Hand-over note after the visit

The customer is a young company that sells closed pallet loops to food and drink warehouses. Its first site is sold and waiting: six vehicles must run there in five months. After that it expects 60 a year.

It needs a rail guided pallet vehicle for a single-rail loop. Each vehicle carries one pallet and hands it sideways to fixed stations. Every order includes 4 m of straight track.

- Load: 1,000 kg. Wooden pallets, 1,050 mm in the direction of hand-over and 1,200 or 1,250 mm across it. Three runners, each 140 mm wide and 455 mm apart, lie across the hand-over.
- Travel: 3 m/s on straights, reached within 5 s when loaded; 1 m/s in bends of 2.5 m radius. Backing is only at a crawl.
- Stopping: within 6 m from full speed, loaded. Several vehicles share the loop.
- Stations: on both sides, conveyor ends 1,700 mm apart across the lane, carrying height 710 to 720 mm. Hand-over at 0.35 m/s or faster.
- Queue places allow 2,150 mm of vehicle length.
- Empty vehicle: 750 kg at most, so that the site's truck can lift it out for service.
- Two shifts a day without a charging stop. 400 V three-phase, 16 A is available for each vehicle.
- Dry hall, dust and wood splinters, floor height varying by up to 6 mm either way along the track. The customer can fence the loop.
- ISO 3691-4 for driverless trucks applies.

Money: 35,000 euros works cost for a vehicle with its 4 m of track. Tooling may cost 15,000 euros in total.

We would build it in our own sheet-metal and machine shop, with two fitters for assembly. There is no time to wait for casting patterns or moulds before the first six.

## Design

## What a tonne at 3 m/s asks for

I estimate the empty vehicle at about 600 kg and size the drives and brakes for 1,640 kg loaded, with 40 kg in hand.

- Getting away: 3 m/s in 5 s takes 1,640 × 0.6 = 984 N, plus 2% rolling drag (322 N). Together 1,306 N.
- Stopping: 0.2 s of delay uses 0.6 m. The other 5.4 m need 9 / (2 × 5.4) = 0.83 m/s², or 1,370 N.
- Hand-over: 9,810 N × 0.15 friction = 1,470 N.

## Decisions

**1. One rail drives and guides; two castors carry the other side.** A second rail would double the track to buy and level. Fixed outrigger wheels, 570 mm ahead of and behind the middle, would be dragged at 9° or more in a 2.5 m bend. The castors stand 1,000 mm from the rail, trail by 60 mm and can turn right round, so the vehicle can back. Their wheels are bought, 300 × 60 mm and crowned.

The worst place for the load is a pallet whose centre is over the end sprockets, 95 mm outside the rail. It tips with 9.81 kN × 0.095 m = 0.93 kN m. The empty vehicle's 2.4 kN on the castors holds against it at 1 m.

**2. Two swivelling carriages, both driven.** They stand 1,140 mm apart. The bend turns each by asin(570/2,500) = 13°; stops allow 30°. One driven carriage would be cheaper, but its brake would have to hold 1,600 N on half of the empty vehicle's 3.5 kN rail load, a friction of 0.91. Two wheels need 0.46.

Each carriage has six 80 mm guide rollers. Four bear on the rail's head and two on its foot, 133 mm lower, so that the carriage cannot lean. If a pallet jams, the conveyor's 200 N m peak pushes sideways with 200 / 0.076 = 2.6 kN. That is 0.66 kN on each of four upper rollers, which are rated 250 kg.

**3. Drives.** A 250 mm wheel turns at 229 rpm at 3 m/s. A ratio of 6.25 puts the motor at 1,432 rpm, where a four-pole motor works best.

| Axis | Needed | Available |
|---|---|---|
| Travel | 1,306 N | 1,410 N rated, 2,100 N peak, from two 2.2 kW motors |
| Travel brakes | 1,370 N | 2 × 16 N m × 6.25 / 0.125 m = 1,600 N |
| Conveyor | 1,470 N × 0.076 m = 112 N m | 135 N m rated, 200 N m peak, from 0.75 kW |

The pallet over the end sprockets puts (9.81 × 1.095 + 3.5) / 2 = 7.1 kN on each drive wheel, which is rated 1,200 kg. The 35 mm axle spans 110 mm between bearings. That gives 195 N m, and the overhanging 47 kg gearmotor up to 58 N m more: 95 MPa on the 30 mm left under its keyway. Doubled for the notch, 190 MPa stays below the 250 MPa or so that C45 endures in reversed bending.

**4. The same bolted ring bearing on all four swivels.** A crossed roller ring, 80 × 165 × 22 mm, takes load and tilt in one piece; its static rating is 50.9 kN. Two 2 mm shims on each can be taken out or doubled, which sets each wheel's height by 4 mm either way.

**5. Two chains instead of driven rollers.** The runners lie across the hand-over. To keep a 140 mm runner always on two rollers, the pitch must be 70 mm, or 18 driven rollers over the same length. The cost aim decides for two strands of 12B-1 chain, 1,100 mm apart, on HDPE strips. The side rollers stand 1,270 mm apart, so a 1,200 mm pallet against one side still covers both chains. The price of this choice is an unsupported middle.

**6. A frame of tube and folded sheet.** The 80 × 60 × 4 mm cross tubes alone would take half the load at mid-span: 4.9 kN × 1 m / 4 = 1.23 kN m, or about 66 MPa in S235. Castings would need patterns that neither the tooling money nor the five months allow.

**7. An extruded aluminium rail.** A rolled steel beam needs no die, but its width varies by more than the rollers' 0.5 mm of play. The 70 × 180 mm extrusion in 6063-T6 also gives faces for the conductors and barcode tape, and toes for the clamps. Feet stand every 1,200 mm: 7.1 kN × 1.2 m / 4 = 2.1 kN m, about 25 MPa in the two 7.8 mm webs alone. Levelling screws move each foot 8 mm up or down; slotted clamps align the rail by 5 mm each way.

**8. Power from the rail.** A battery would need charging stops. Six conductor bars bring three phases, earth and two control lines. Live bars require the fence.

**9. Seeing and stopping.** A distance sensor follows the reflector on the vehicle ahead. An obstacle scanner warns at 15 m. A safety scanner in each outrigger guard looks along the floor, the front one 7 m ahead. Contact strips in the bumpers and four stop buttons, one on each corner, open the same safety circuit. With buttons at the rear only, someone in front of the vehicle could press nothing but the strips.

**10. Cables.** The cabinet hangs over the rail between the carriages. Motor and brake leads hang in one free bight, long enough for full swing. Encoder and reader leads are clipped under the carriage. Photocells, distance sensor and bumper strips plug into two hubs; scanners and barcode reader run straight to the controller. Each moving lead has a gland that takes its pull.

## Making 60 a year

- **Laser-cut and folded S235 and DC01, 2 to 12 mm:** beams, wings, guards, cabinet, carriage plates. Flat parts where possible; most inside bend radii equal the thickness. Clinch nuts serve closed corners.
- **Sawn tube and bar:** frame, ribs, jack blocks.
- **Turned:** axles, studs, torque and fork pins in C45, axle and shaft spacers in S235, side rollers in acetal.
- **Machined after welding:** axle bores in line, swivel seats, and pad faces in one plane.
- **Extruded:** the rail and the EPDM bumper strip; these are the dies that the tooling money pays for.
- **Bought:** gearmotors, wheels, bearings, chains, sprockets, sensors and switchgear.

## Assembly and service

1. Level the feet, lower the rail with its bars onto them and clamp it; anchor and grout.
2. Weld, machine and paint the frames.
3. Build up the carriages and castors.
4. Hang the wired cabinet; screw carriages and castors under the frame on their shims.
5. Fit guards, chain tracks, shafts and chains.
6. Add side beams, deck ends, bumpers, sensors and switches.
7. Screw the cover down last, and feed the vehicle onto the rail's open end.

On a closed loop, the collector is unbolted and the roller studs slide out along the rail, so the vehicle can be lifted off. A hole in each fork shows the castor's tread.

## Check against the brief

Two changes asked for below, under load, are still missing from the model that follows; they hold up its release.

- **1,000 kg:** met by calculation for wheels, axle, rail (25 of 160 MPa) and cross tubes (66 of 235 MPa); the fatigue of the frame's welds is still to be worked out. Missed under the pallet's middle: with no middle strand, I estimate that a runner under a third of the load sags up to 19 mm if its boards slip on each other, with 22 mm to the cover. While the leading runner crosses to a station, the middle one bears the whole load: 3 × 19 = 57 mm, so it can ground. A row of free rollers on a bearer of its own must hold up the runners' middle, clear of the deck cells' view and a little below the chains, which alone keep the pallet from rolling off in a bend. Its strength and the grip left to the chains are to be worked out, and its weight comes out of the 40 kg in hand. Missed by the conveyor shafts: a pallet leaving the deck can put about 4.9 kN on a sprocket 84 mm outside its bearing. That is 412 N m, or 155 MPa under the gearmotor's keyway and much the same at the collars' pin holes; the notch doubles it to 310 MPa. Thicker shafts or a stronger steel must be chosen, then tested.
- **3 m/s within 5 s:** met; (1,410 − 322) / 1,640 = 0.66 m/s², so 4.5 s at rated force, and 2.8 s at peak.
- **Stop within 6 m:** met at the brakes' rated torque; 4.6 m of braking plus 0.6 m of delay is 5.2 m. To be tested with worn brakes, which may lose 14% of that torque at most.
- **2.5 m bends:** swing met, 13° of 30°. The rail bows 5 mm under the wheel, which stays on its top. Castor flutter at full speed is to be tested.
- **Hand-over:** met for speed, height and gap; 50 rpm gives 0.40 m/s at 714 mm height. The 255 mm from sprocket axis to station is less than the 315 mm between runners.
- **Lane and queue:** met; 1,510 mm wide and 1,930 mm long over the bumpers.
- **750 kg empty:** about 600 kg estimated, to be weighed.
- **Floor variation of 6 mm:** met for laying the rail; the feet adjust by 8 mm. To be tested for the ride: the four wheels have no springs, so tyres and frame must take up what the floor does between feet.
- **Dust and splinters:** not shown. Scrapers, sweepers and cabinet filters are drawn; they are to be tested in dust, with the 0.46 of grip that braking empty asks for.
- **Two shifts, 16 A:** met; the travel motors take 9.4 A rated and peak at 14 A for seconds, the 24 V supply adds about 1 A, and the conveyor runs only at a standstill.
- **ISO 3691-4:** met for the stop buttons, with one in reach on each corner. The vehicle as a whole is still to be assessed against the standard. The rail hides part of the floor from the low scanners, so the fence and a gate that cuts the bars are essential; the customer must still be asked for the gate.
- **Six in five months, then 60 a year:** open; delivery times of dies and gearmotors, and the two fitters' hours, are to be worked out.
- **Cost and tooling:** not costed; both must be priced before release. The passive castors, two chains, shared swivel and pattern-free frame serve both aims.

design.py (build123d, millimetres) builds the pieces and their assembly, and ends with product, the parts list, where each made piece names the folder of its shop programs. Part 1 of 5:

FILE: design.py
"""Rail guided pallet vehicle for a single-rail loop, 1000 kg, on four metres of its track.

x runs across the rail toward the outriggers, y along it (the vehicle leads with -y), z up.
"""

import math

from build123d import *


# Layout
GAUGE = 1000  # rail to floor wheels
MID = GAUGE / 2
BASE = 570  # deck's middle to a swivel
SWING = 30  # each way, at the carriages; the outriggers turn all round
DECK = 700  # half the deck, both ways
DECK_X = (MID - DECK, MID + DECK)
FRAME_X = (DECK_X[0] + 4, DECK_X[1] - 4)  # between the deck ends
THIN, SKIN, SHEET, FLAT, PLATE = 2, 3, 4, 6, 12  # steel thicknesses
FLAT_R = 8  # inside bend radius of the 6 mm flat
CLEAR = {3: 3.4, 4: 4.5, 5: 5.5, 6: 6.6, 8: 9, 10: 11, 12: 13.5, 14: 15.5, 16: 16.5}
CLINCH = {5: 6.4, 6: 8.7, 8: 10.5}  # holes for self-clinching nuts
PITCH = {3: 0.5, 4: 0.7, 5: 0.8, 6: 1, 8: 1.25, 10: 1.5, 12: 1.75, 14: 2, 16: 2, 20: 2.5}

# Track
RAIL_W, RAIL_H, RAIL_Z = 70, 180, 20
RAIL_TOP = RAIL_Z + RAIL_H
RAIL_Y = (-2800, 1200)
RAIL_WEB, RAIL_WALL, RAIL_HEAD, RAIL_FOOT = 36, 7.8, 28, 42
RAIL_TOE, RAIL_NECK, RAIL_GROOVE = 62, 46, 6  # the clamps reach into the groove over the toe
RAIL_CHAMBERS, RAIL_FLANGE_CHAMBERS = ((42, 107), (114.8, 165.2)), ((17, 35), (159, 171))
RAIL_SLOT = 34
# The fishplate is screwed into this length's upper chamber, and slides in the next one's with 0.4 of play; the lengths are laid 2 apart
FISH, FISH_R, FISH_Y, FISH_LEAD = (20, 50), 1, (RAIL_Y[0] - 120, RAIL_Y[0] + 160), 3
FISH_Z, FISH_SCREW_Y = RAIL_Z + sum(RAIL_CHAMBERS[1]) / 2, (RAIL_Y[0] + 30, RAIL_Y[0] + 90)
FOOT_L, FOOT_W, FOOT_JACK, FOOT_JACK_L = 320, 120, (140, 30), 40
FOOT_Z = RAIL_Z - PLATE  # the grout bed; the screws lower or raise a foot by as much, until the rail's top stands 200 over the outriggers' lane
FOOT_Y = [RAIL_Y[0] + 200 + 1200 * k for k in range(4)]
CLAW_X, CLAW_L, CLAW_SCREW, CLAW_SET = (RAIL_NECK / 2 + 0.5, 72), 100, (52, 32), 5  # the slots align the rail by 5 each way
CREEP_PIN, CREEP_Y = (5, 20), FOOT_Y[1]  # pins in the clamps' notches fix each length at one foot; it slides on the others
BAR_Z = [76 + 14 * k for k in range(6)]  # control, control, L3, PE, L2, L1
EARTH_BAR, BOND_SCREW_Y, BOND_Y = 3, RAIL_Y[0] + 140, (RAIL_Y[0] + 190, RAIL_Y[0] + 220)  # each length is bonded to the earth bar
BAR_X, BAR_H, BAR_SLOT, COPPER_X = (-40, -23), 11, 5, (-33, -26)
CLIP_Y = [RAIL_Y[0] + 400 + 800 * k for k in range(5)]
CLIP_W, CLIP_SCREW_Y, CLIP_SCREW_Z = 30, 8, 162
TAPE_Z, TAPE_T = (118, 165), 0.4

# Drive wheel and guide rollers
WHEEL_D, WHEEL_W, HUB_D = 250, 55, 210
HUB_BOSS, HUB_RIM, HUB_WEB, HUB_FILLET = 70, 186, 15, 4
AXLE_Z = RAIL_TOP + WHEEL_D / 2
SHAFT_D, SHAFT_PLAY = 35, 0.02
KEY_W, KEY_H, KEY_SINK, KEY_TOP = 10, 8, 5, 20.8  # DIN 6885 for a 35 shaft
LONG_KEY, SHORT_KEY = 50, 32
SPACER_D, SPACER_L, SHIM = 45, 9, 1  # shims are chosen to suit the welded frames
ROLLER_D, ROLLER_W, ROLLER_HUB_D, ROLLER_LIP_D = 80, 24, 62, 41
ROLLER_X, ROLLER_Y, ROLLER_SET = RAIL_W / 2 + ROLLER_D / 2 + 0.5, 160, 1.5  # each stud is set to the rail in a slot
ROLLER_Z = (RAIL_TOP - 14, RAIL_Z + RAIL_FOOT - 9)  # middles of the upper and lower rollers; the lower pass 8 over the clamps' screws
BALL_BORE, BALL_RACE, BALL_OD, BALL_W = 20, 28.6, 47, 14  # bearing 6204
STUD_THREAD, STUD_COLLAR, STUD_FLATS, STUD_END, STUD_TOP = 16, 27, 24, 4, 36
CLIP_GROOVE, CLIP_SLOT, CLIP_T = 19, 1.3, 1.2  # DIN 471 for a 20 shaft

# Carriage, about its swivel axis
SIDE_X, SIDE_Y, SIDE_SHOULDER, SIDE_NECK, SIDE_HOLE = 32, 180, 400, 80, 90
SIDE_OUT = SIDE_X + PLATE
WING_Z, WING_X, WING_Y = RAIL_TOP + 12, 170, 200
SIDE_Z = WING_Z + PLATE
END_W, END_Z, END_BOLT_Z = 104, 237, (280, 305, 365)
SCRAPER_W, SCRAPER_Z, SCRAPER_BOLT = 60, (RAIL_TOP + 2, 265), (17, 252)
HANGER_X, HANGER_Y, HANGER_Z = -160, 170, 62
COLLECTOR_BOLT = (45, 108)
HANGER_EARTH = (130, 185)  # bonds the carriage that carries the fuse box to the collector's earth pole
READER_BOLT_X, READER_SCREW = (128, 158), (140, 128, 156)
JUNCTION, JUNCTION_AT, JUNCTION_SCREW_Y = (70, 115, 150), (-137, -137), 37
LEAD_CLIP_D, LEAD_CLIP_X, LEAD_CLIP_Y, LEAD_CLIP_ARM = 15, 160, 55, 17  # P-clips under the wing
TORQUE_D, TORQUE_L, TORQUE_TIP_D, TORQUE_TIP_L, TORQUE_TAP = 30, 60, 20, 20, 22

# Flange bearing units UCFC207 and UCFL207; the round one's spigot stands in the carriage's side
UNIT_ROUND, UNIT_SQUARE, UNIT_PILOT, UNIT_OVAL, UNIT_OVAL_BOLTS = 135, 77.8, 8, 161, 130
UNIT_HUB_D, UNIT_HUB, UNIT_FLANGE, UNIT_OVAL_FLANGE = 90, 34, 11, 15
UNIT_RING_D, UNIT_RING_Z, UNIT_BALLS, UNIT_GRUB_Z = 46.1, (1.5, 44.4), 19, 38.6
UNIT_GRUBS = (-60, 60)
UNIT_X = SIDE_OUT - UNIT_PILOT
UNIT_END = UNIT_X + UNIT_RING_Z[1]

# Swivel: bolted crossed roller bearing 80 x 165 x 22
SLEW_BORE, SLEW_OD, SLEW_H, SLEW_PITCH = 80, 165, 22, 124
SLEW_INNER_PCD, SLEW_OUTER_PCD, SLEW_SCREWS, SLEW_SINK = 97, 148, 10, 5.4
SEAT_D, SEAT_Z, SEAT_H, SEAT_REGISTER, SEAT_RELIEF_D, SEAT_BORE = 210, 455, 15, 2, 136, 50
SLEW_Z = SEAT_Z + SEAT_H - SEAT_REGISTER
BOSS_D, BOSS_BORE, BOSS_PILOT, BOSS_PAD_D = 114, 50, 5, 70
STOP_W, STOP_H, STOP_R = 36, 46, (86, 104)  # the lug that ends a carriage's swing, and its slot
PAD_Z, PAD_X = 508, 200
PAD_FACE_D, PAD_FACE = 120, 1  # the four pads are spot-faced to one plane after welding
SWIVEL_SHIMS = 2  # 2 mm each; taking out or adding up to two sets each wheel's height by 4 each way
BOSS_TOP = PAD_Z + PAD_FACE - SWIVEL_SHIMS * THIN
BOSS_H, BOSS_SPIGOT = BOSS_TOP - SLEW_Z - SLEW_H, 12

# Outriggers
FLOOR_D, FLOOR_W, FLOOR_RIM, FLOOR_HUB, FLOOR_BORE = 300, 60, 270, 70, 25
TRAIL, FLOOR_CROWN = 60, 4  # the wheel sweeps a radius of 212 as it turns round
FORK_NECK, FORK_NOSE, FORK_NOSE_Z, FORK_EYE = 72, -100, (270, 400), 45
PEEP_D, PEEP_Z, PEEP_COVER, PEEP_SCREW_Z = 30, 305, (60, 283, 365), 338
FORK_GAP = FLOOR_HUB + 2 * SHIM
FORK_PIN_HEAD, FORK_PIN_FLATS, FORK_PIN_THREAD, FORK_PIN_END = (38, 8), 32, 20, 32
SKIRT_X, SKIRT_Z, SKIRT_Y, SKIRT_STEP, SKIRT_ARM, SKIRT_FOOT = 868, 140, 740, 420, (250, 310), (330, 40)
SKIRT_ARCH = (185, 80, 309)  # half its width below and above, and its height
GUARD_X, GUARD_Y, GUARD_Z, GUARD_LEAN, GUARD_DEEP = (866, 1209), 915, (130, 340), 7, 410
GUARD_ARCH = (175, 255, 284)  # where the outer wall gives way to the wheel, below and above, and how high
GUARD_SCREW_X, GUARD_SCREW_Z = 895, (160, 226, 292)
LID_X, LID_STEP, LID_DEEP = (1025, 1130), 195, 320
GUARD_TAB, GUARD_HANGER_BOLT = 60, (182, 38)  # the hanger under the pad
SWEEP_W, SWEEP_Y, SWEEP_Z, SWEEP_HOLDER_Z, SWEEP_SCREW = 204, GUARD_Y - 70, (10, 85), 45, (75, 68)
HOOK_D, HOOK_L, HOOK_R, HOOK_BACK, HOOK_AT = 8, 116, 14, 70, (27 - GUARD_Y, 222)
SKIRT_EARTH = (330, 470)
# A scanner hangs head down inside each guard's outer corner, and looks out under its edge in a plane 120 over the floor
SCANNER_AT, SCANNER_SIDE, SCANNER_H, SCANNER_PLUG = (1140, 852, 136), 80, 80, 14
SCANNER_HEAD, SCANNER_SCREW_Z, SCANNER_AIM = (66, 56, 28), (15, 70), 2  # the head across at its root and tip, and its height; the slot tilts the plane by 2 degrees each way
SCANNER_HOOK = (1040, 862)

# Chassis
TUBE_W, TUBE_H, TUBE_R = 80, 60, 8
TUBE_Z, TUBE_Y = PAD_Z + PLATE, 445
TUBE_IN, TUBE_OUT = TUBE_Y - TUBE_W / 2, TUBE_Y + TUBE_W / 2
LONG_TUBE_X = (-150, 60, SKIRT_X + FLAT / 2)
BUSH_D, BUSH_L, BUSH_HOLE = 14, 12, 14.2  # M8 bushes welded into the tubes
ARM_W, ARM_LEG, ARM_Z, DROP_Y = 46, 14, TUBE_Z - THIN, 286  # where the hanging cables are gripped
DROP_X = {"reader": 225, "encoder": 275, "motor": 325, "brake": 375, "switch in": 660, "switch out": 710}

# Deck; the guides stand 1270 apart, so a 1200 pallet that lies against one still covers both chains
CHAIN_Y = 550
BEAM_TOP, BEAM_LIP, BEAM_FOOT = 694, 62, 77
BEAM_BOLT = (165, DECK - 61)
LUG_NOTCH_X, LUG_NOTCH_W, LUG_NOTCH_DEEP, LUG_NOTCH_R = 78, 44, 18, 6  # a beam's foot gives way to the stop lug of a carriage whose shims are out
ROW_X, ROW_Z = (20, 145, 270, 395, 725, 850, 975, 1100), 668
PLUG_HOLES, PLUG_D, EARTH_AT = ((300, 664), (795, 664)), 14, (953, 608)
DECK_END_SCREW, DECK_END_Z, DECK_END_FLANGE = (23, (565, 620)), (535, 645), 34
GUIDE_H, GUIDE_END, LEAD_ANGLE = 60, 1180, 20
SHOE_X, FLARE_ROOT, FLARE_L, FLARE_ANGLE = 1152, 34, 62, 60
EDGE_D, EDGE_L, EDGE_PIN, EDGE_Y = 30, 51, 8, DECK - 50
EDGE_SEAT, EDGE_PULL = EDGE_PIN - 0.03, (5, 12)  # the reamed seats of a plain pin ISO 8735, and the thread by which it is drawn
EDGE_X = [-149 + 45 * k for k in range(3)] + [-14 + 82 * k for k in range(15)]
EDGE_BACK = [27, 18, 9] + [0] * 13 + [13.5, 27]  # the end rollers stand back, as a lead-in
EDGE_AT = [(x, EDGE_Y + back) for x, back in zip(EDGE_X, EDGE_BACK)]
TRACK_TOP, TRACK_X, TRACK_GAP, TRACK_LEG_Z, TRACK_LIP_Z = BEAM_TOP - SHEET, (-15, 1015), CHAIN_Y + 14, 530, 648
TRACK_LIP_X = -125  # clear of a post clamp's screws
TRACK_BOLT_X, TRACK_BOLT_Z = [MID + d for d in (-650, -410, -140, 140, 410, 650)], 560
COVER_Y, COVER_LIP, COVER_SCREW = CHAIN_Y - 27, 22, ([MID + d for d in (-470, -160, 160, 470)], CHAIN_Y - 42)
NIP_X, NIP_Y = (-170, -18), (CHAIN_Y - 14, CHAIN_Y + 35)  # the cover closes round the chains where they meet the sprockets
NIP_GAP, NIP_GUARD, NIP_LAND, NIP_GUARD_Y, NIP_SCREW = 3, (36, 130), 1.5, CHAIN_Y - 40, (82, 14)  # a guard stands 3 off each chain where it runs down, and follows the take-up in slots
RIB, RIB_L, RIB_X = 20, 2 * TUBE_OUT - 10, [MID + 235 * k for k in range(-2, 3)]  # under the cover
SLING_D, SLING_R, SLING_LEGS, SLING_X, SLING_Y = 6, 12, (47, 21), (230, 770), DECK - 20  # hooks for the sensor leads
EARTH_WAY = (700, -658)

# Conveyor: roller chain ISO 606 12B-1
CHAIN_PITCH, CHAIN_LINKS, CHAIN_ROLLER, CHAIN_PIN, CHAIN_PLATE = 19.05, 150, 12.07, 5.72, 16.13
CHAIN_INSIDE, CHAIN_INNER, CHAIN_OUTER, CHAIN_WIDE = 11.68, 15.62, 19.32, 22.7
TEETH, TOOTH_W, SPROCKET_OD, SPROCKET_HUB, SPROCKET_L, SPROCKET_SCREW_Z = 25, 11.1, 160.7, 90, 40, 20
CHAIN_R = CHAIN_PITCH / 2 / math.sin(math.pi / TEETH)
CENTRES = (CHAIN_LINKS - TEETH) * CHAIN_PITCH / 2
SHAFT_Z, SHAFT_L, TAKE_UP = 630, 2 * CHAIN_Y + 20, 10
SHAFT_SLOT = SPACER_D + 2 * TAKE_UP + 5  # a shaft's spacers stay clear of the chain track over the whole take-up
SHAFT_GROUND, SHAFT_LEAD, SHAFT_SPACER_L = SHAFT_D - 0.04, 0.4, 32
COLLAR_D, COLLAR_W, COLLAR_PIN, COLLAR_FLOAT = 56, 16, (8, 55), 1  # pinned collars DIN 705 B are the shoulders; the rear bearing locates a shaft, and the front one stands off by the float
SHOULDER_Y = TUBE_OUT - UNIT_RING_Z[1]
TAIL_X, HEAD_X = MID - CENTRES / 2, MID + CENTRES / 2
SPROCKET_KEY_Y = CHAIN_Y + TOOTH_W / 2 - SPROCKET_L / 2
CARRY_Z = SHAFT_Z + CHAIN_R + CHAIN_PLATE / 2
NIP_HEEL = (CARRY_Z - SHAFT_Z + NIP_GAP) * math.sqrt(2) - (TRACK_TOP + THIN - SHAFT_Z)  # from a shaft to the foot of its guard's 45 degree bevel
NIP_NOSE = NIP_HEEL - FLAT + NIP_LAND
NIP_SCREWS = [(x + way * NIP_SCREW[0], s * NIP_GUARD_Y + t * NIP_SCREW[1]) for x, way in ((TAIL_X, -1), (HEAD_X, 1)) for s in (-1, 1) for t in (-1, 1)]
WEAR_W, WEAR_BASE, WEAR_RIDGE, WEAR_H = 50, 6, 11, 9.9
WEAR_SCREWS = [(MID + d, 18 * (-1) ** k) for k, d in enumerate((-480, -290, -95, 95, 290, 480))]
TRAY_Z, TRAY_Y = round(TRACK_TOP - 2 * CHAIN_R), CHAIN_Y + WEAR_W / 2 + 5  # the shelf under the returning strand
JACK_BAR, JACK_L, JACK_X, JACK_BOLT, JACK_OFF = 20, 70, 15, 22, 10

# Parallel-shaft gearmotors: gears are (pinion, wheel) pitch diameters, the fast stage first
TRAVEL_GEAR = dict(gears=((40, 100), (48, 120)), case=135, case_r=78, corner=15, rib=3, wall=8, lay=(20, 47), neck=(42, 62), frame=(175, 92, 100), cowl=(135, 105), box=180, gland=30, shaft=28, brake=64, eye=46)
CONVEYOR_GEAR = dict(gears=((11, 77), (26, 104)), case=110, case_r=57, corner=1, rib=1, wall=4.5, lay=(15, 32), neck=(20, 50), frame=(135, 70, 77), cowl=(95, 80), box=90, gland=None, shaft=20, brake=52, eye=None)
GEAR_END, GEAR_HOLLOW_D, GEAR_BEARING_D, GEAR_HUB_OUT, GEAR_BUSH_D = 20, 50, 72, 16, 36
MOTOR_PAD, MOTOR_PLATE = 62, (44, 70)
TRAVEL_GEAR_X = SIDE_OUT + TORQUE_L + 4
GEAR_HUB_IN = TRAVEL_GEAR_X - UNIT_END - SPACER_L
AXLE_X = (1 - UNIT_END, TRAVEL_GEAR_X + TRAVEL_GEAR["case"] + GEAR_HUB_OUT - 1)
AXLE_KEYS, AXLE_TAP = (0, 175), 26
CONVEYOR_TILT, STAY_Y, STAY_PIN_L = 50, TUBE_IN - PLATE, 29  # the pin ends 3 short of its pocket's floor, and the stay 3 off the case
CONVEYOR_GEAR_Y = SHOULDER_Y - SHAFT_SPACER_L - GEAR_HUB_IN
HEAD_SHOULDER_Y = CONVEYOR_GEAR_Y - CONVEYOR_GEAR["case"] - GEAR_HUB_OUT
HEAD_COLLARS, TAIL_COLLARS = ((COLLAR_FLOAT - SHOULDER_Y + COLLAR_W / 2, rear - COLLAR_W / 2) for rear in (HEAD_SHOULDER_Y, SHOULDER_Y))
CONVEYOR_KEY_Y = CONVEYOR_GEAR_Y - CONVEYOR_GEAR["case"] / 2
TRAVEL_OFFSET, CONVEYOR_OFFSET = (sum(map(sum, g["gears"])) / 2 for g in (TRAVEL_GEAR, CONVEYOR_GEAR))
STAY_X = HEAD_X - CONVEYOR_OFFSET * math.cos(math.radians(CONVEYOR_TILT))
STAY_Z = SHAFT_Z - CONVEYOR_OFFSET * math.sin(math.radians(CONVEYOR_TILT))
STAY_BOLT_X = (932, 1135)

# Bumpers, drawn for the front right corner; the strips lead the guards' screw heads by 42, and switch after 14
BUMPER_BAR, BUMPER_BAR_Y = 25, DECK + 5
BUMPER_X, BUMPER_Y, BUMPER_Z, BUMPER_ROOT, BUMPER_GUSSET = (795, 1210), 920, 438, 725, 22
BUMPER_TONGUE, BUMPER_BOLT_X, BUMPER_BOLT_Y = 190, (60, 170), DECK - 22
BUMPER_HOLE_D, BUMPER_HOLE_Y = 26, 760
WING_RIB_L = 90
STRIP_T, STRIP_H, STRIP_Z, STRIP_WALL, STRIP_BACK = 45, 68, 471, 5, 672
STRIP_LIP, STRIP_THROAT, KEEPER_W = 4, 10, 25
FRONT_KEEPER, SIDE_KEEPER = (380, (-150, 0, 150)), (160, (-55, 55))  # length, screws
FRONT_KEEPER_X, SIDE_KEEPER_Y = 1005, 810
BOX_X, BOX_Y, BOX_H, BOX_FOOT, BOX_SCREW_Y = (-70, 190), (895, 755), 135, 20, (870, 805)
BOX_SCREW_X = (BOX_X[0] - 11, BOX_X[1] + 11)
PANEL_X, PANEL_Z, BOX_SLOT = (-53, 113), (556, 625), (162, 587, 40, 12)
RANGER_Y = 50 - BOX_Y[0]
RANGER_SCREWS = [(x, RANGER_Y) for x in (-10, 70)]
RANGER_YAW, RANGER_JACKS = 1.5, [(30, RANGER_Y + v) for v in (-18, 18)]  # a slot and two set screws aim it by 1 degree each way
LENS_X, LENS_Z = (48, 105), (562, 618)
REFLECTOR_X, REFLECTOR_Y, REFLECTOR_Z = sum(LENS_X) / 2, BOX_Y[0] - 15, sum(LENS_Z) / 2  # on the axis of the next vehicle's optics
REFLECTOR_W, REFLECTOR_H, REFLECTOR_SCREW = 240, 140, 110
REFLECTOR_BOLTS = [(REFLECTOR_X + u, -RANGER_Y) for u in (-80, 80)]

# Sensors and lamps
POST_D, POST_R, POST_ARM, POST_Y, POST_Z = 12, 24, 92, DECK + 16, 590
NEAR_POST, FAR_POSTS, NEAR_POST_TOP, FAR_POST_TOP = -155, (-115, 973), 730, 935
CLAMP, CLAMP_SCREW, NEAR_CLAMP_Z, FAR_CLAMP_Z = (-12, 28, 28, 40), (18, 10), 665, 615
TOWER_AT, TOWER_D, TOWER_Z, TOWER_BASE, TOWER_TIER = (1120, DECK + 50), 70, 700, 66, 62
TOWER_BOLT, TOWER_SCREW = (15, 630), 22
BLUE_X, BLUE_Y, BLUE_Z, BLUE_BOLT_Y, BLUE_BOLT_Z = (760, 782, 832), (-790, -620), (228, 390), -705, (335, 375)
BLUE_SCREW_Z = (255, 290)
SWITCH_AT, SWITCH_BOX, SWITCH_FIX, SWITCH_ENTRY = (685, 605), (100, 100, 63, 80), (30, 33), 48  # on the rear beam
STOP_X, STOP_Y = (MID - 640, MID + 640), 850  # a stop button on each corner, in reach from that side
STOP_BOX, STOP_FIX, BOX_WALL = (68, 68, 27, 54), (16, 27), 2.5  # width, height, base, whole depth
HUB_X, HUB_Z, HUB_SCREW, HUB_PITCH = MID, TUBE_Z + TUBE_H / 2, 70, 30  # sensor boxes on the cross tubes
CELL, CELL_Z, CELL_SCREW_Z, CELL_LENS, CELL_HOLE = (30, 16, 45), 615, (625, 650), 19, 16  # they look up at the pallet's runners and its middle deck board
STRAP_W, STRAP_Z = 24, TUBE_Z + 20
CELL_FACES = [(DECK_X[0] + SKIN, 1), (LONG_TUBE_X[1] - TUBE_W / 2 - SKIN, -1), (LONG_TUBE_X[2] + TUBE_W / 2 + SKIN, 1), (DECK_X[1] - SKIN, -1)]  # and the way that each stands off

# Control cabinet
CAB_X, CAB_Y, CAB_Z, CAB_EAR, CAB_BOLT_Y, CAB_LIP = (DECK_X[0] + THIN, 100), 340, 250, 390, 370, 26
DOOR_SCREWS = [(y, z) for y in (-290, 0, 290) for z in (CAB_Z + 16, TUBE_Z - 16)]
DOOR_EARTH, SHELL_EARTH = (150, 330), (-150, 300)
MOUNT_X, MOUNT_Y, MOUNT_Z = CAB_X[1] - THIN - 15 - THIN, 330, (282, 488)
MOUNT_SCREWS = [(y, z) for y in (-320, 320) for z in (MOUNT_Z[0] + 10, MOUNT_Z[1] - 10)]
ROOF_X, END_GLAND = (-48, -88), (-112, 465)
ROOF_ROWS = ({"front motor": -300, "front encoder": -260, "rear motor": -220, "rear encoder": -180, "conveyor motor": -140, "conveyor brake": -60, "reader": -20, "rear brake": 20, "front brake": 60,
              "optics": 100, "front hub": 140, "earth": 180, "switch in": 220, "switch out": 260, "rear hub": 300}, {"front scanner": -40, "rear scanner": 40, "rear left stop": 80, "rear right stop": 160, "front left stop": 200, "front right stop": 240})
ROOF_GLANDS = {lead: (x, y) for x, row in zip(ROOF_X, ROOF_ROWS) for lead, y in row.items()}
FAN_AT, FAN_SCREW, FAN_HOLE = (-128, 362), 52.5, 108  # the fan blows in through the rear filter, and the air leaves by the front one
FILTER_SIDE, FILTER_T, MAT_D, MAT_T = 124, 11, 116, 9
RESISTOR_Z, RESISTOR_SCREW, RESISTOR_L, RESISTOR_GAP = 440, 117, 210, 10
DIN_W, DIN_BASE, DIN_H, DIN_STOP = 35, 27, 7.5, 9  # top-hat rail EN 60715, and the width of its end brackets
DIN_RAILS = {"Long device rail": 324, "Short device rail": 200}
DEVICE_X = MOUNT_X - DIN_H
DEVICES = {  # width, height, depth
    "Travel inverter": (72, 152, 172),
    "Conveyor inverter": (70, 150, 148),
    "Power supply": (63, 125, 113),
    "Controller": (120, 95, 90),
    "Edge relay": (23, 95, 114),
    "Safety relay": (23, 95, 114),
    "Contactor": (45, 77, 86),
    "Breaker": (54, 85, 70),
    "Terminal strip": (134, 70, 55),
    "Supply terminals": (76, 45, 45),
}
DIN_ROWS = (  # rail, its middle, and what stands on it side by side; the inverters have 57 of free air above and below
    ("Long device rail", -164, 385, ("Travel inverter", "End bracket", "Travel inverter", "End bracket", "Conveyor inverter", "End bracket", "Power supply")),
    ("Long device rail", 164, 438, ("Controller", "Edge relay", "Edge relay", "Safety relay", "Contactor", "Contactor")),
    ("Short device rail", 222, 328, ("Supply terminals", "Breaker")),
)
FLOOR_RAIL = (-140, 170)  # the 24 V terminals stand on the floor, apart from the 400 V ones
BOARD, BOARD_AT, BOARD_HOLES = (100, 70, 1.6), (62, 328), [(u, v) for u in (-45, 45) for v in (-30, 30)]
BOARD_PLUGS = {"supply": (-28, 28), "inputs": (20, 28), "front brake": (-27, -28), "rear brake": (0, -28), "conveyor brake": (27, -28)}

# Load
PALLET, PALLET_X, PALLET_BOARD = (1050, 1250, 150), 480, 22
CARTON_LAYERS = (((-525, -95, 455), 590, 358), ((-525, -95, 180, 455), 590, 358), ((-467, -120, 423), 470, 280))
CARTON_STRAPS, CARTON_STRAP = ((-410, -195, -10, 400), (-410, -195), (55, 355)), (12, 1)  # in each layer; width and thickness

X, Y, Z = Vector(1, 0, 0), Vector(0, 1, 0), Vector(0, 0, 1)
UP = (Align.CENTER, Align.CENTER, Align.MIN)
BOTH = (-1, 1)


# Features


def facing(at, way, x=None):
    """The place at a point whose z points along way."""
    return Plane(origin=at, z_dir=way, x_dir=x).location


def circle_of(diameter, count):
    return [(diameter / 2 * math.cos(2 * math.pi * k / count), diameter / 2 * math.sin(2 * math.pi * k / count)) for k in range(count)]


def radial(angle):
    return X.rotate(Axis.Z, angle)


def box_points(us, vs, r=0):
    return [(us[0], vs[0], r), (us[1], vs[0], r), (us[1], vs[1], r), (us[0], vs[1], r)]


def outline(points):
    """A polygon as a sketch of its own; a point's third number rounds that corner."""
    with BuildSketch(mode=Mode.PRIVATE) as shape:
        Polygon(*[p[:2] for p in points], align=None)
        for u, v, r in (p for p in points if len(p) > 2 and p[2]):
            fillet(shape.vertices().sort_by_distance((u, v, 0))[0], r)
    return shape.sketch


def slab(plane, points, thick, mode=Mode.ADD):
    """An outline on a plane, extruded along the plane's normal."""
    extrude(plane * outline(points), amount=thick, dir=plane.z_dir, mode=mode)


def turned(points, at=(0, 0, 0), mode=Mode.ADD):
    """A half section of (radius, z), revolved about an upright axis."""
    revolve(Pos(at) * (Plane.XZ * outline(points)), axis=Axis(at, Z), mode=mode)


def block(xs, ys, zs, r=0, mode=Mode.ADD):
    slab(Plane.XY.offset(zs[0]), box_points(xs, ys, r), zs[1] - zs[0], mode)


def rods(d, points, way, length, mode=Mode.ADD):
    with Locations(*[facing(p, way) for p in points]):
        Cylinder(d / 2, length, align=UP, mode=mode)


def holes(d, points, way, depth):
    rods(d, points, way, depth, Mode.SUBTRACT)


def blind_taps(d, points, way, thread):
    """Tapped blind holes: the thread, then the rest of the tap drill and its point."""
    core = (d - PITCH[d]) / 2
    with Locations(*[facing(p, way) for p in points]):
        Cylinder(d / 2, thread, align=UP, mode=Mode.SUBTRACT)
        Cylinder(core, thread + 3 * PITCH[d], align=UP, mode=Mode.SUBTRACT)
        with Locations((0, 0, thread + 3 * PITCH[d])):
            Cone(core, 0, 0.6 * core, align=UP, mode=Mode.SUBTRACT)


def sunk_holes(d, points, way, depth):
    """Clearance holes countersunk for ISO 10642."""
    holes(CLEAR[d], points, way, depth)
    with Locations(*[facing(p, way) for p in points]):
        Cone(1.12 * d, 0, 1.12 * d, align=UP, mode=Mode.SUBTRACT)


def slots(plane, centres, length, width, depth, turn=0):
    with BuildSketch(plane, mode=Mode.PRIVATE) as cut:
        with Locations(*centres):
            SlotOverall(length, width, rotation=turn)
    extrude(cut.sketch, amount=depth, dir=plane.z_dir, mode=Mode.SUBTRACT)


def fold(plane, a, b, thick, angle, r=None):
    """Bends the sheet that lies on plane at its edge a to b (anticlockwise), toward the normal if angle is positive.
    Gives the plane of the new leg: x runs from b to a, y away from the bend."""
    r = r or thick
    a, b = plane.from_local_coords(a), plane.from_local_coords(b)
    along, normal = (a - b).normalized(), plane.z_dir
    axis = Axis(b + normal * (thick + r if angle > 0 else -r), along if angle > 0 else -along)
    revolve(Face(Wire.make_polygon([b, a, a + normal * thick, b + normal * thick])), axis=axis, revolution_arc=abs(angle))
    root = axis.position + (b - axis.position).rotate(Axis((0, 0, 0), axis.direction), abs(angle))
    return Plane(origin=root, x_dir=along, z_dir=normal.rotate(Axis((0, 0, 0), axis.direction), abs(angle)))


def flange(plane, a, b, thick, angle, leg, r=None, corner=0):
    """A bend with a plain leg of that flat length."""
    new, wide = fold(plane, a, b, thick, angle, r), math.dist(a, b)
    slab(new, [(0, 0), (wide, 0), (wide, leg, corner), (0, leg, corner)], thick)
    return new


def tube(plane, wide, high, wall, r, length):
    slab(plane, box_points((-wide / 2, wide / 2), (-high / 2, high / 2), r), length)
    slab(plane, box_points((wall - wide / 2, wide / 2 - wall), (wall - high / 2, high / 2 - wall), r - wall), length, Mode.SUBTRACT)


def ring(bore, outside, z0, z1, at=(0, 0, 0), mode=Mode.ADD):
    turned(box_points((bore / 2, outside / 2), (z0, z1)), at, mode)


def keyways(centres, length):
    """Closed keyways in a 35 shaft along z, on its +x side."""
    slots(Plane.YZ.offset(SHAFT_D / 2 - KEY_SINK), [(0, z) for z in centres], length, KEY_W, KEY_H, 90)


def hub_keyway(z0, z1):
    block((0, KEY_TOP), (-KEY_W / 2, KEY_W / 2), (z0, z1), mode=Mode.SUBTRACT)


def spanner_flats(across, zs):
    for s in BOTH:
        block((-across, across), sorted((s * across / 2, s * across)), zs, mode=Mode.SUBTRACT)


def hexagon(flats, z, high, mode=Mode.ADD):
    slab(Plane.XY.offset(z), circle_of(flats / math.cos(math.pi / 6), 6), high, mode)


# Track


def rail_section():
    """The rail's outline and its chambers, from the underside of its toes."""
    half, web, inner, toe, neck, groove = RAIL_W / 2, RAIL_WEB / 2, RAIL_WEB / 2 - RAIL_WALL, RAIL_TOE / 2, RAIL_NECK / 2, SHEET + RAIL_GROOVE
    side = [(inner, RAIL_SLOT, 3), (inner, 0, 1), (toe, 0, 1), (toe, SHEET, 1), (neck, SHEET, 0.4), (neck, groove, 0.4), (half, groove, 2), (half, RAIL_FOOT, 2), (web, RAIL_FOOT, 3),
            (web, RAIL_H - RAIL_HEAD, 3), (half, RAIL_H - RAIL_HEAD, 2), (half, RAIL_H, 3)]
    chambers = [box_points((-inner, inner), zs, 1) for zs in RAIL_CHAMBERS]
    chambers += [box_points(sorted((s * (web + 1), s * (half - RAIL_WALL))), zs, 2) for s in BOTH for zs in RAIL_FLANGE_CHAMBERS]
    return side + [(-u, v, r) for u, v, r in side[::-1]], chambers


CREEP_Z = RAIL_Z + SHEET + RAIL_GROOVE / 2
FISH_X = RAIL_WALL - RAIL_WEB / 2


def make_rail():
    section, chambers = rail_section()
    end = Plane(origin=(0, RAIL_Y[1], RAIL_Z), x_dir=X, z_dir=-Y)
    with BuildPart() as rail:
        slab(end, section, RAIL_Y[1] - RAIL_Y[0])
        for chamber in chambers:
            slab(end, chamber, RAIL_Y[1] - RAIL_Y[0], Mode.SUBTRACT)
        holes(CREEP_PIN[0], [(-RAIL_NECK / 2, CREEP_Y, CREEP_Z)], X, RAIL_NECK)
        holes(CLEAR[8], [(-RAIL_WEB / 2, y, FISH_Z) for y in (*FISH_SCREW_Y, BOND_SCREW_Y)], X, RAIL_WALL + 1)
        holes(4, [(-RAIL_WEB / 2, y + s * CLIP_SCREW_Y, CLIP_SCREW_Z) for y in CLIP_Y for s in BOTH], X, RAIL_WALL + 1)
    return rail.part


def make_fishplate():
    (wide, high), end, long = FISH, Plane.XZ.offset(-FISH_Y[1]), FISH_Y[1] - FISH_Y[0]
    xs, zs = (FISH_X, FISH_X + wide), (FISH_Z - high / 2, FISH_Z + high / 2)
    with BuildPart() as plate:
        slab(end, box_points(xs, zs), long)
        chamfer(plate.edges().group_by(Axis.Y)[0], FISH_LEAD)
        slab(end, box_points(xs, zs, FISH_R), long, Mode.INTERSECT)
        holes(8, [(FISH_X, y, FISH_Z) for y in (*FISH_SCREW_Y, BOND_SCREW_Y)], X, wide)
    return plate.part


def make_rail_foot():
    """Levelled on its screws, then anchored and grouted."""
    with BuildPart() as foot:
        block((-FOOT_L / 2, FOOT_L / 2), (-FOOT_W / 2, FOOT_W / 2), (0, PLATE), 10)
        holes(8, [(s * CLAW_SCREW[0], t * CLAW_SCREW[1], 0) for s in BOTH for t in BOTH], Z, PLATE)
        holes(12, [(s * FOOT_JACK[0], s * FOOT_JACK[1], 0) for s in BOTH], Z, PLATE)  # levelling screws
        holes(CLEAR[12], [(s * FOOT_JACK[0], -s * FOOT_JACK[1], 0) for s in BOTH], Z, PLATE)  # floor anchors
    return foot.part


def clamp_plate(nose):
    block((nose, CLAW_X[1]), (-CLAW_L / 2, CLAW_L / 2), (0, SHEET), 3)
    slots(Plane.XY, [(CLAW_SCREW[0], s * CLAW_SCREW[1]) for s in BOTH], CLEAR[8] + 2 * CLAW_SET, CLEAR[8], SHEET)


def make_rail_packer():
    """Guides the rail's toe from the side; it is as thick as the toe, so that the clamp on it lets the rail slide with heat."""
    with BuildPart() as packer:
        clamp_plate(RAIL_TOE / 2 + 0.2)
    return packer.part


def make_rail_clamp():
    with BuildPart() as clamp:
        clamp_plate(CLAW_X[0])
        slots(Plane.XY, [(CLAW_X[0], 0)], 24, CREEP_PIN[0] + 0.3, SHEET)
    return clamp.part


# Chassis


def make_cross_tube():
    with BuildPart() as cross:
        tube(Plane(origin=(FRAME_X[0], -TUBE_Y, TUBE_Z + TUBE_H / 2), x_dir=Y, z_dir=X), TUBE_W, TUBE_H, SHEET, TUBE_R, FRAME_X[1] - FRAME_X[0])
        holes(BUSH_HOLE, [(x, -TUBE_OUT, TRACK_BOLT_Z) for x in TRACK_BOLT_X], Y, SHEET)
        holes(BUSH_HOLE, [(GAUGE - x, -TUBE_IN, TRACK_BOLT_Z) for x in STAY_BOLT_X], -Y, SHEET)
        holes(4, [(HUB_X + s * HUB_SCREW, -TUBE_IN, HUB_Z) for s in BOTH], -Y, SHEET)
    return cross.part


def make_long_tube():
    with BuildPart() as long:
        tube(Plane(origin=(0, TUBE_IN, TUBE_Z + TUBE_H / 2), x_dir=X, z_dir=-Y), TUBE_W, TUBE_H, SHEET, TUBE_R, 2 * TUBE_IN)
        holes(BUSH_HOLE, [(0, s * CAB_BOLT_Y, TUBE_Z) for s in BOTH], Z, SHEET)
    return long.part


def make_thread_bush():
    with BuildPart() as bush:
        ring(8, BUSH_D, 0, BUSH_L)
    return bush.part


def make_swivel_pad(faced=BOTH):
    """About its swivel's axis, as at the front; turned over for the rear."""
    with BuildPart() as pad:
        block((-PAD_X, PAD_X), (BASE - DECK, BASE - TUBE_IN - 10), (-PLATE / 2, PLATE / 2), 6)
        holes(BOSS_PAD_D, [(0, 0, -PLATE / 2)], Z, PLATE)
        for s in faced:
            holes(PAD_FACE_D, [(0, 0, s * PLATE / 2)], Z * -s, PAD_FACE)
        holes(CLEAR[5], [(u, v, -PLATE / 2) for u, v in circle_of(SLEW_INNER_PCD, SLEW_SCREWS)], Z, PLATE)
        holes(CLEAR[8], [(s * BEAM_BOLT[0], BASE - BEAM_BOLT[1], -PLATE / 2) for s in BOTH], Z, PLATE)
        holes(8, [(s * u, BASE - BUMPER_BOLT_Y, -PLATE / 2) for s in BOTH for u in BUMPER_BOLT_X] + [(*GUARD_HANGER_BOLT, -PLATE / 2)], Z, PLATE)
        with BuildSketch(Plane.XY.offset(-PLATE / 2)):  # the slot whose ends stop a carriage's swing
            apex, far = -STOP_W / 2 / math.sin(math.radians(SWING)), 2 * STOP_R[1]
            Circle(STOP_R[1])
            Circle(STOP_R[0], mode=Mode.SUBTRACT)
            Polygon((apex, 0), *[(apex + far, s * far * math.tan(math.radians(SWING))) for s in BOTH], align=None, mode=Mode.INTERSECT)
        extrude(amount=PLATE, mode=Mode.SUBTRACT)
    return pad.part


def make_skirt():
    """The deep plate inside the outriggers, arched over their wheels; its arms carry the guards."""
    web, tip, low, high = Plane.YZ.offset(SKIRT_X), GUARD_Y - FLAT - FLAT_R, GUARD_Z[0] + 8, GUARD_Z[1] - 8
    root, foot, (wide, narrow, crown) = SKIRT_Z + FLAT + FLAT_R, SKIRT_FOOT[0], SKIRT_ARCH
    arch = [(BASE - wide, root + 6, 10), (BASE - wide, crown - wide + narrow, 40), (BASE - narrow, crown, 40), (BASE + narrow, crown, 40), (BASE + narrow + crown - SKIRT_ARM[0], SKIRT_ARM[0], 20)]
    half = [(foot, root), (foot, root + 6), *arch, (tip - 30, SKIRT_ARM[0], 10), (tip - 30, low), (tip, low), (tip, high), (tip - 30, high), (tip - 30, SKIRT_ARM[1], 8),
            (SKIRT_Y, SKIRT_ARM[1], 10), (SKIRT_Y, SKIRT_STEP), (DECK - 45, PAD_Z), (TUBE_IN + 8, PAD_Z), (TUBE_IN + 8, TUBE_Z)]
    with BuildPart() as skirt:
        slab(web, half + [(-p[0], *p[1:]) for p in half[::-1]], FLAT)
        flange(web, (-foot, root), (foot, root), FLAT, 90, SKIRT_FOOT[1], FLAT_R)
        flange(web, (tip, low), (tip, high), FLAT, 90, 32, FLAT_R)
        flange(web, (-tip, high), (-tip, low), FLAT, 90, 32, FLAT_R)
        for s in BOTH:
            holes(CLINCH[8], [(GUARD_SCREW_X, s * GUARD_Y, z) for z in GUARD_SCREW_Z], Y * -s, FLAT)
        holes(6, [(SKIRT_X, BLUE_BOLT_Y, z) for z in BLUE_BOLT_Z], X, FLAT)
        holes(CLEAR[8], [(SKIRT_X, s * SKIRT_EARTH[0], SKIRT_EARTH[1]) for s in BOTH], X, FLAT)
    return skirt.part


def rod_hook(d, out, r, back):
    with BuildPart() as hook:
        with BuildLine() as path:
            Line((0, 0, 0), (-out, 0, 0))
            ThreePointArc((-out, 0, 0), (-out - r, r, 0), (-out, 2 * r, 0))
            Line((-out, 2 * r, 0), (back - out, 2 * r, 0))
        with BuildSketch(Plane.YZ):
            Circle(d / 2)
        sweep(path=path.line)
    return hook.part


def make_cable_hook():
    """Keeps the blue sensor's lead off the floor."""
    return rod_hook(HOOK_D, HOOK_L, HOOK_R, HOOK_BACK)


def make_lead_hook():
    return rod_hook(SLING_D, SLING_LEGS[0], SLING_R, SLING_LEGS[1])


def make_cable_arm():
    """A channel that reaches in from a cross tube; its gland takes the pull of a hanging cable."""
    half, ys = ARM_W / 2 - 2 * THIN, (DROP_Y - TUBE_Y, ARM_W / 2)
    with BuildPart() as arm:
        block((-half, half), ys, (0, THIN))
        flange(Plane.XY, (half, ys[0]), (half, ys[1]), THIN, -90, ARM_LEG, corner=4)
        flange(Plane.XY, (-half, ys[1]), (-half, ys[0]), THIN, -90, ARM_LEG, corner=4)
        holes(20.2, [(0, 0, 0)], Z, THIN)  # gland M20
    return arm.part


def make_cell_strap():
    with BuildPart() as strap:
        slab(Plane.YZ, box_points((-STRAP_W / 2, STRAP_W / 2), (STRAP_Z, CELL_Z + CELL[2]), 3), SKIN)
        holes(CLEAR[3], [(0, 0, z) for z in CELL_SCREW_Z], X, SKIN)
    return strap.part


# Swivels


def swivel_seat_section():
    floor, register = SEAT_H - SEAT_REGISTER, SLEW_OD / 2 + 0.05
    return [(SEAT_BORE / 2, 0), (SEAT_D / 2 - 1, 0), (SEAT_D / 2, 1), (SEAT_D / 2, SEAT_H - 1), (SEAT_D / 2 - 1, SEAT_H), (register + 0.5, SEAT_H), (register, SEAT_H - 0.5), (register, floor),
            (SEAT_RELIEF_D / 2, floor), (SEAT_RELIEF_D / 2, floor - 2), (SEAT_BORE / 2, floor - 2)]


def make_swivel_seat():
    with BuildPart() as seat:
        turned(swivel_seat_section())
        holes(5, [(u, v, 0) for u, v in circle_of(SLEW_OUTER_PCD, SLEW_SCREWS)], Z, SEAT_H)
    return seat.part


def make_stop_lug():
    with BuildPart() as lug:
        slab(Plane.YZ.offset((sum(STOP_R) - PLATE) / 2 - 1), [(-STOP_W / 2, 0), (STOP_W / 2, 0), (STOP_W / 2, STOP_H, 2), (-STOP_W / 2, STOP_H, 2)], PLATE)
    return lug.part


def swivel_boss_section():
    """Its pilots enter the bearing's bore below and the pad above."""
    low, high, top = SLEW_BORE / 2 - 0.05, BOSS_PAD_D / 2 - 0.2, BOSS_H + BOSS_SPIGOT
    return [(BOSS_BORE / 2, -BOSS_PILOT), (low - 1, -BOSS_PILOT), (low, 1 - BOSS_PILOT), (low, 0), (BOSS_D / 2, 0), (BOSS_D / 2, BOSS_H), (high, BOSS_H), (high, top - 1), (high - 1, top), (BOSS_BORE / 2, top)]


def make_swivel_boss():
    with BuildPart() as boss:
        turned(swivel_boss_section())
        holes(CLEAR[5], [(u, v, 0) for u, v in circle_of(SLEW_INNER_PCD, SLEW_SCREWS)], Z, BOSS_H)
    return boss.part


def make_swivel_shim():
    with BuildPart() as shim:
        ring(BOSS_PAD_D + 0.5, BOSS_D, 0, THIN)
        holes(CLEAR[5] + 0.5, [(u, v, 0) for u, v in circle_of(SLEW_INNER_PCD, SLEW_SCREWS)], Z, THIN)
    return shim.part


# Carriage, about the swivel's axis on the floor


def square_bolts():
    return [(u * UNIT_SQUARE / 2, AXLE_Z + v * UNIT_SQUARE / 2) for u in BOTH for v in BOTH]


def make_carriage_side(bore=SIDE_HOLE):
    """The two sides of a carriage are bored in line after welding, square to the roller slots."""
    half = [(SIDE_Y, SIDE_Z), (SIDE_Y, SIDE_SHOULDER, 10), (SIDE_NECK, SEAT_Z)]
    with BuildPart() as side:
        slab(Plane.YZ.offset(SIDE_X), half + [(-p[0], *p[1:]) for p in half[::-1]], PLATE)
        holes(bore, [(SIDE_X, 0, AXLE_Z)], X, PLATE)
        holes(12, [(SIDE_X, y, z) for y, z in square_bolts()], X, PLATE)  # UCFC207
        holes(CLEAR[12], [(SIDE_X, s * TRAVEL_OFFSET, AXLE_Z) for s in BOTH], X, PLATE)
        for s in BOTH:
            blind_taps(6, [(SIDE_X + PLATE / 2, s * SIDE_Y, z) for z in END_BOLT_Z], Y * -s, 12)
    return side.part


def make_carriage_wing():
    """The shelf beside the wheel from which the guide rollers hang; their slots are open, so that each stud slides out along the rail."""
    r = CLEAR[STUD_THREAD] / 2
    with BuildPart() as wing:
        slab(Plane.XY.offset(WING_Z), [(SIDE_X, -WING_Y, 6), (WING_X, -WING_Y, 3), (WING_X, WING_Y, 3), (SIDE_X, WING_Y, 6)], PLATE)
        for s in BOTH:
            block((ROLLER_X - r - ROLLER_SET, ROLLER_X + r + ROLLER_SET), sorted((s * (ROLLER_Y - r), s * (WING_Y + 2 * r))), (WING_Z, SIDE_Z), r, Mode.SUBTRACT)
        holes(6, [(LEAD_CLIP_X - LEAD_CLIP_ARM, s * LEAD_CLIP_Y, WING_Z) for s in BOTH], Z, PLATE)
        holes(CLEAR[6], [(-JUNCTION_AT[0], -JUNCTION_AT[1] + s * JUNCTION_SCREW_Y, WING_Z) for s in BOTH], Z, PLATE)
        blind_taps(6, [(x, -WING_Y, WING_Z + PLATE / 2) for x in READER_BOLT_X], Y, 12)
    return wing.part


def make_collector_hanger():
    with BuildPart() as hanger:
        slab(Plane.YZ.offset(HANGER_X), [(-HANGER_Y, HANGER_Z, 8), (HANGER_Y, HANGER_Z, 8), (HANGER_Y, WING_Z), (-HANGER_Y, WING_Z)], FLAT)
        holes(CLEAR[8], [(HANGER_X, s * COLLECTOR_BOLT[0], COLLECTOR_BOLT[1]) for s in BOTH] + [(HANGER_X, *HANGER_EARTH)], X, FLAT)
    return hanger.part


def make_carriage_end():
    with BuildPart() as end:
        slab(Plane.XZ.offset(SIDE_Y), box_points((-END_W / 2, END_W / 2), (END_Z, SIDE_SHOULDER), 5), FLAT)
        holes(CLEAR[6], [(s * (SIDE_X + PLATE / 2), -SIDE_Y, z) for s in BOTH for z in END_BOLT_Z] + [(s * SCRAPER_BOLT[0], -SIDE_Y, SCRAPER_BOLT[1]) for s in BOTH], -Y, FLAT)
    return end.part


def make_rail_scraper():
    with BuildPart() as blade:
        slab(Plane.XZ.offset(SIDE_Y - FLAT), box_points((-SCRAPER_W / 2, SCRAPER_W / 2), SCRAPER_Z, 2), FLAT)
        holes(CLEAR[6], [(s * SCRAPER_BOLT[0], -SIDE_Y, SCRAPER_BOLT[1]) for s in BOTH], Y, FLAT)
    return blade.part


def make_scraper_keeper():
    with BuildPart() as keeper:
        slab(Plane.XZ.offset(SIDE_Y - 2 * FLAT), box_points((-SCRAPER_W / 2, SCRAPER_W / 2), (SCRAPER_BOLT[1] - 12, SCRAPER_BOLT[1] + 12), 2), FLAT)
        holes(6, [(s * SCRAPER_BOLT[0], FLAT - SIDE_Y, SCRAPER_BOLT[1]) for s in BOTH], Y, FLAT)
    return keeper.part


def make_reader_plate():
    with BuildPart() as plate:
        slab(Plane.XZ.offset(WING_Y), [(85, 78, 3), (178, 78, 3), (178, 233, 3), (118, 233, 3), (118, 112, 4), (85, 112, 3)], FLAT)
        holes(CLEAR[6], [(x, -WING_Y, WING_Z + PLATE / 2) for x in READER_BOLT_X] + [(READER_SCREW[0], -WING_Y, z) for z in READER_SCREW[1:]], -Y, FLAT)
    return plate.part

def axle_section():
    r, (start, end) = (SHAFT_D - SHAFT_PLAY) / 2, AXLE_X
    return [(0, start), (r - 1, start), (r, start + 1), (r, end - 1), (r - 1, end), (0, end)]


def make_drive_axle():
    with BuildPart() as axle:
        turned(axle_section())
        keyways(AXLE_KEYS, LONG_KEY)
        blind_taps(12, [(0, 0, AXLE_X[0])], Z, AXLE_TAP)
        blind_taps(12, [(0, 0, AXLE_X[1])], -Z, AXLE_TAP)
    return axle.part


def sleeve_section(bore, outside, length, edge=0.5):
    return [(bore / 2, 0), (outside / 2 - edge, 0), (outside / 2, edge), (outside / 2, length - edge), (outside / 2 - edge, length), (bore / 2, length)]


AXLE_SPACER, SHAFT_SPACER = (sleeve_section(SHAFT_D + 0.3, SPACER_D, length) for length in (SPACER_L, SHAFT_SPACER_L))
EDGE_ROLLER = sleeve_section(EDGE_PIN + 0.5, EDGE_D, EDGE_L, 1.5)


def make_axle_spacer():
    with BuildPart() as spacer:
        turned(AXLE_SPACER)
    return spacer.part


def make_axle_washer():
    with BuildPart() as washer:
        ring(CLEAR[12], SPACER_D, 0, FLAT)
    return washer.part


def torque_pin_section():
    body, tip, end = TORQUE_D / 2, TORQUE_TIP_D / 2, TORQUE_L + TORQUE_TIP_L
    return [(0, 0), (body - 0.5, 0), (body, 0.5), (body, TORQUE_L - 1), (body - 1, TORQUE_L), (tip, TORQUE_L), (tip, end - 1), (tip - 1, end), (0, end)]


def make_torque_pin():
    with BuildPart() as pin:
        turned(torque_pin_section())
        blind_taps(12, [(0, 0, 0)], Z, TORQUE_TAP)
    return pin.part


def stud_section(roller_z):
    """From the wing's underside; roller_z is the middle of its lowest roller. The groove takes a DIN 471 ring."""
    seat, collar, thread = BALL_BORE / 2 - 0.005, STUD_COLLAR / 2, STUD_THREAD / 2
    groove, shoulder = roller_z - BALL_W / 2 - WING_Z, ROLLER_Z[0] + BALL_W / 2 - WING_Z
    end = groove - STUD_END
    return [(0, end), (seat - 0.5, end), (seat, end + 0.5), (seat, groove - CLIP_SLOT), (CLIP_GROOVE / 2, groove - CLIP_SLOT), (CLIP_GROOVE / 2, groove), (seat, groove), (seat, shoulder), (collar, shoulder),
            (collar, 0), (thread, 0), (thread, STUD_TOP - 1.5), (thread - 1.5, STUD_TOP), (0, STUD_TOP)]


def roller_stud(roller_z):
    section = stud_section(roller_z)
    with BuildPart() as stud:
        turned(section)
        spanner_flats(STUD_FLATS, (section[7][1], 0))
    return stud.part


def make_short_stud():
    return roller_stud(ROLLER_Z[0])


def make_long_stud():
    return roller_stud(ROLLER_Z[1])


ROLLER_SPACER = (21, 25, ROLLER_Z[0] - ROLLER_Z[1] - BALL_W - 0.5)  # short enough for the circlip to enter its groove


def make_roller_spacer():
    with BuildPart() as spacer:
        ring(*ROLLER_SPACER[:2], 0, ROLLER_SPACER[2])
    return spacer.part


# Outrigger, about the swivel's axis on the floor


def make_fork_cheek():
    eye = FLOOR_D / 2
    with BuildPart() as cheek:
        slab(Plane.YZ.offset(-PLATE / 2), [(TRAIL - FORK_EYE, eye - FORK_EYE, 30), (TRAIL + FORK_EYE, eye - FORK_EYE, 30), (FORK_NECK, SEAT_Z), (-FORK_NECK, SEAT_Z), (FORK_NOSE, FORK_NOSE_Z[1]), (FORK_NOSE, FORK_NOSE_Z[0])], PLATE)
        holes(FLOOR_BORE + 0.4, [(-PLATE / 2, TRAIL, eye)], X, PLATE)
    return cheek.part


def make_fork_tie():
    half = FORK_GAP / 2 + PLATE
    with BuildPart() as tie:
        slab(Plane.XZ.offset(-FORK_NOSE), box_points((-half, half), FORK_NOSE_Z, 2), FLAT)
        holes(PEEP_D, [(0, FORK_NOSE, PEEP_Z)], -Y, FLAT)  # for a look at the tread
        holes(6, [(0, FORK_NOSE, PEEP_SCREW_Z)], -Y, FLAT)
    return tie.part


def make_tread_cover():
    with BuildPart() as cover:
        slab(Plane.XZ.offset(FLAT - FORK_NOSE), box_points((-PEEP_COVER[0] / 2, PEEP_COVER[0] / 2), PEEP_COVER[1:], 3), SKIN)
        holes(CLEAR[6], [(0, FORK_NOSE - FLAT, PEEP_SCREW_Z)], -Y, SKIN)
    return cover.part


FORK_GRIP = FORK_GAP + 2 * PLATE


def fork_pin_section():
    (head, high), seat, thread = FORK_PIN_HEAD, FLOOR_BORE / 2 - 0.02, FORK_PIN_THREAD / 2
    shoulder, end = FORK_GRIP - 4, FORK_GRIP + FORK_PIN_END
    return [(0, -high), (head / 2 - 1, -high), (head / 2, 1 - high), (head / 2, 0), (seat, 0), (seat, shoulder - 1), (seat - 1, shoulder), (thread, shoulder), (thread, end - 2), (thread - 2, end), (0, end)]


def make_fork_pin():
    with BuildPart() as pin:
        turned(fork_pin_section())
        spanner_flats(FORK_PIN_FLATS, (-FORK_PIN_HEAD[1], 0))
    return pin.part


def guard():
    """The front guard: face, leaning outer wall with its hanger, lid, and the step that holds the sweeper."""
    face, bend = Plane.XZ.offset(GUARD_Y), 2 * SKIN
    right, low, high = GUARD_X[1] - bend, GUARD_Z[0] + bend, GUARD_Z[1] - bend
    sweep_x, lean = (GAUGE - SWEEP_W / 2, GAUGE + SWEEP_W / 2), math.tan(math.radians(GUARD_LEAN))
    with BuildPart() as part:
        slab(face, [(GUARD_X[0], low + 2), (sweep_x[0], low + 2), (sweep_x[0], low), (sweep_x[1], low), (sweep_x[1], low + 2), (right, low + 2), (right, high), (LID_X[0], high), (LID_X[0], high - 2), (GUARD_X[0], high - 2)], SKIN)
        wall = fold(face, (right, low + 2), (right, high - 2), SKIN, -90 - GUARD_LEAN)
        tall, tab = high - low - 4, high - 2 - (PAD_Z - bend)
        arch = [(tall, GUARD_ARCH[0], 10), (high - 2 - GUARD_ARCH[2], GUARD_ARCH[1], 30), (high - 2 - GUARD_ARCH[2], GUARD_DEEP, 10)]
        slab(wall, [(0, 0), (tall, 0), *arch, (tab, GUARD_DEEP), (tab, GUARD_DEEP - GUARD_TAB), (-4, GUARD_DEEP - GUARD_TAB, 5), (-4, 6), (0, 6)], SKIN)
        flange(wall, (tab, GUARD_DEEP), (tab, GUARD_DEEP - GUARD_TAB), SKIN, 90, 32, corner=4)
        lid, wide = fold(face, (right - 1, high), (LID_X[0], high), SKIN, -90), right - 1 - LID_X[0]
        step = LID_X[1] - LID_X[0]
        slab(lid, [(0, 0), (wide, 0), (wide, 6), (wide + 6, 6), (wide + 6 - lean * LID_DEEP, LID_DEEP), (step, LID_DEEP, 5), (step, LID_STEP, 10), (0, LID_STEP, 5)], SKIN)
        run = GUARD_Y - SWEEP_Y - 2 * SKIN
        under = flange(face, (sweep_x[0], low), (sweep_x[1], low), SKIN, -90, run - SKIN)
        flange(under, (SWEEP_W, run - SKIN), (0, run - SKIN), SKIN, 90, GUARD_Z[0] - SKIN - SWEEP_HOLDER_Z, corner=3)
        holes(CLEAR[8], [(GUARD_SCREW_X, -GUARD_Y, z) for z in GUARD_SCREW_Z], -Y, SKIN)
        holes(CLEAR[8], [(GAUGE + GUARD_HANGER_BOLT[0], GUARD_HANGER_BOLT[1] - BASE, PAD_Z)], -Z, SKIN)
        holes(CLEAR[6], [(GAUGE + k * SWEEP_SCREW[0], -SWEEP_Y, SWEEP_SCREW[1]) for k in (-1, 0, 1)], -Y, SKIN)
        holes(SLING_D + 0.2, [(SCANNER_HOOK[0], -SCANNER_HOOK[1], GUARD_Z[1])], -Z, SKIN)  # the lead's hook is plug-welded and ground flush
    return part.part


def make_front_guard():
    return guard()


def make_rear_guard():
    with BuildPart() as rear:
        mirror(guard(), about=Plane.XZ)
    return rear.part


def make_scanner_bracket():
    """About the scanner's axis; it stands on the guard's step, against its face, and is turned round for the rear."""
    face, step, top, back = SCANNER_AT[1] - GUARD_Y, GUARD_Z[0] + SKIN - SCANNER_AT[2], SCANNER_H + 4, 25
    side = Plane.YZ.offset(-SHEET / 2)
    with BuildPart() as bracket:
        slab(side, [(face, step + 8), (face + 8, step), (back, step, 5), (back, top, 5), (face, top)], SHEET)
        holes(CLEAR[5], [(-SHEET / 2, 0, SCANNER_SCREW_Z[0])], X, SHEET)
        slots(side, [(0, SCANNER_SCREW_Z[1])], CLEAR[5] + 2 * SCANNER_AIM, CLEAR[5], SHEET)
    return bracket.part


def make_sweeper():
    with BuildPart() as blade:
        slab(Plane.XZ.offset(-FLAT), box_points((-SWEEP_W / 2, SWEEP_W / 2), SWEEP_Z, 2), FLAT)
        holes(CLEAR[6], [(k * SWEEP_SCREW[0], 0, SWEEP_SCREW[1]) for k in (-1, 0, 1)], Y, FLAT)
    return blade.part


def make_sweeper_keeper():
    with BuildPart() as keeper:
        slab(Plane.XZ.offset(-2 * FLAT), box_points((-SWEEP_W / 2, SWEEP_W / 2), (SWEEP_SCREW[1] - 14, SWEEP_SCREW[1] + 14), 2), FLAT)
        holes(6, [(k * SWEEP_SCREW[0], FLAT, SWEEP_SCREW[1]) for k in (-1, 0, 1)], Y, FLAT)
    return keeper.part


# Deck, drawn for the front; the rear is turned about the deck's middle

DECK_END_SCREWS = [(MID + s * (DECK - DECK_END_SCREW[0]), z) for s in BOTH for z in DECK_END_SCREW[1]]


def clamp_screws(x, z):
    return [(x + CLAMP_SCREW[0], z + s * CLAMP_SCREW[1]) for s in BOTH]


FRONT_NUTS = clamp_screws(NEAR_POST, NEAR_CLAMP_Z)
REAR_NUTS = [p for x in FAR_POSTS for p in clamp_screws(GAUGE - x, FAR_CLAMP_Z)] + [(GAUGE - TOWER_AT[0] + s * TOWER_BOLT[0], TOWER_BOLT[1]) for s in BOTH]
SWITCH_SCREWS = [(SWITCH_AT[0] + s * SWITCH_FIX[0], SWITCH_AT[1] + s * SWITCH_FIX[1]) for s in BOTH]
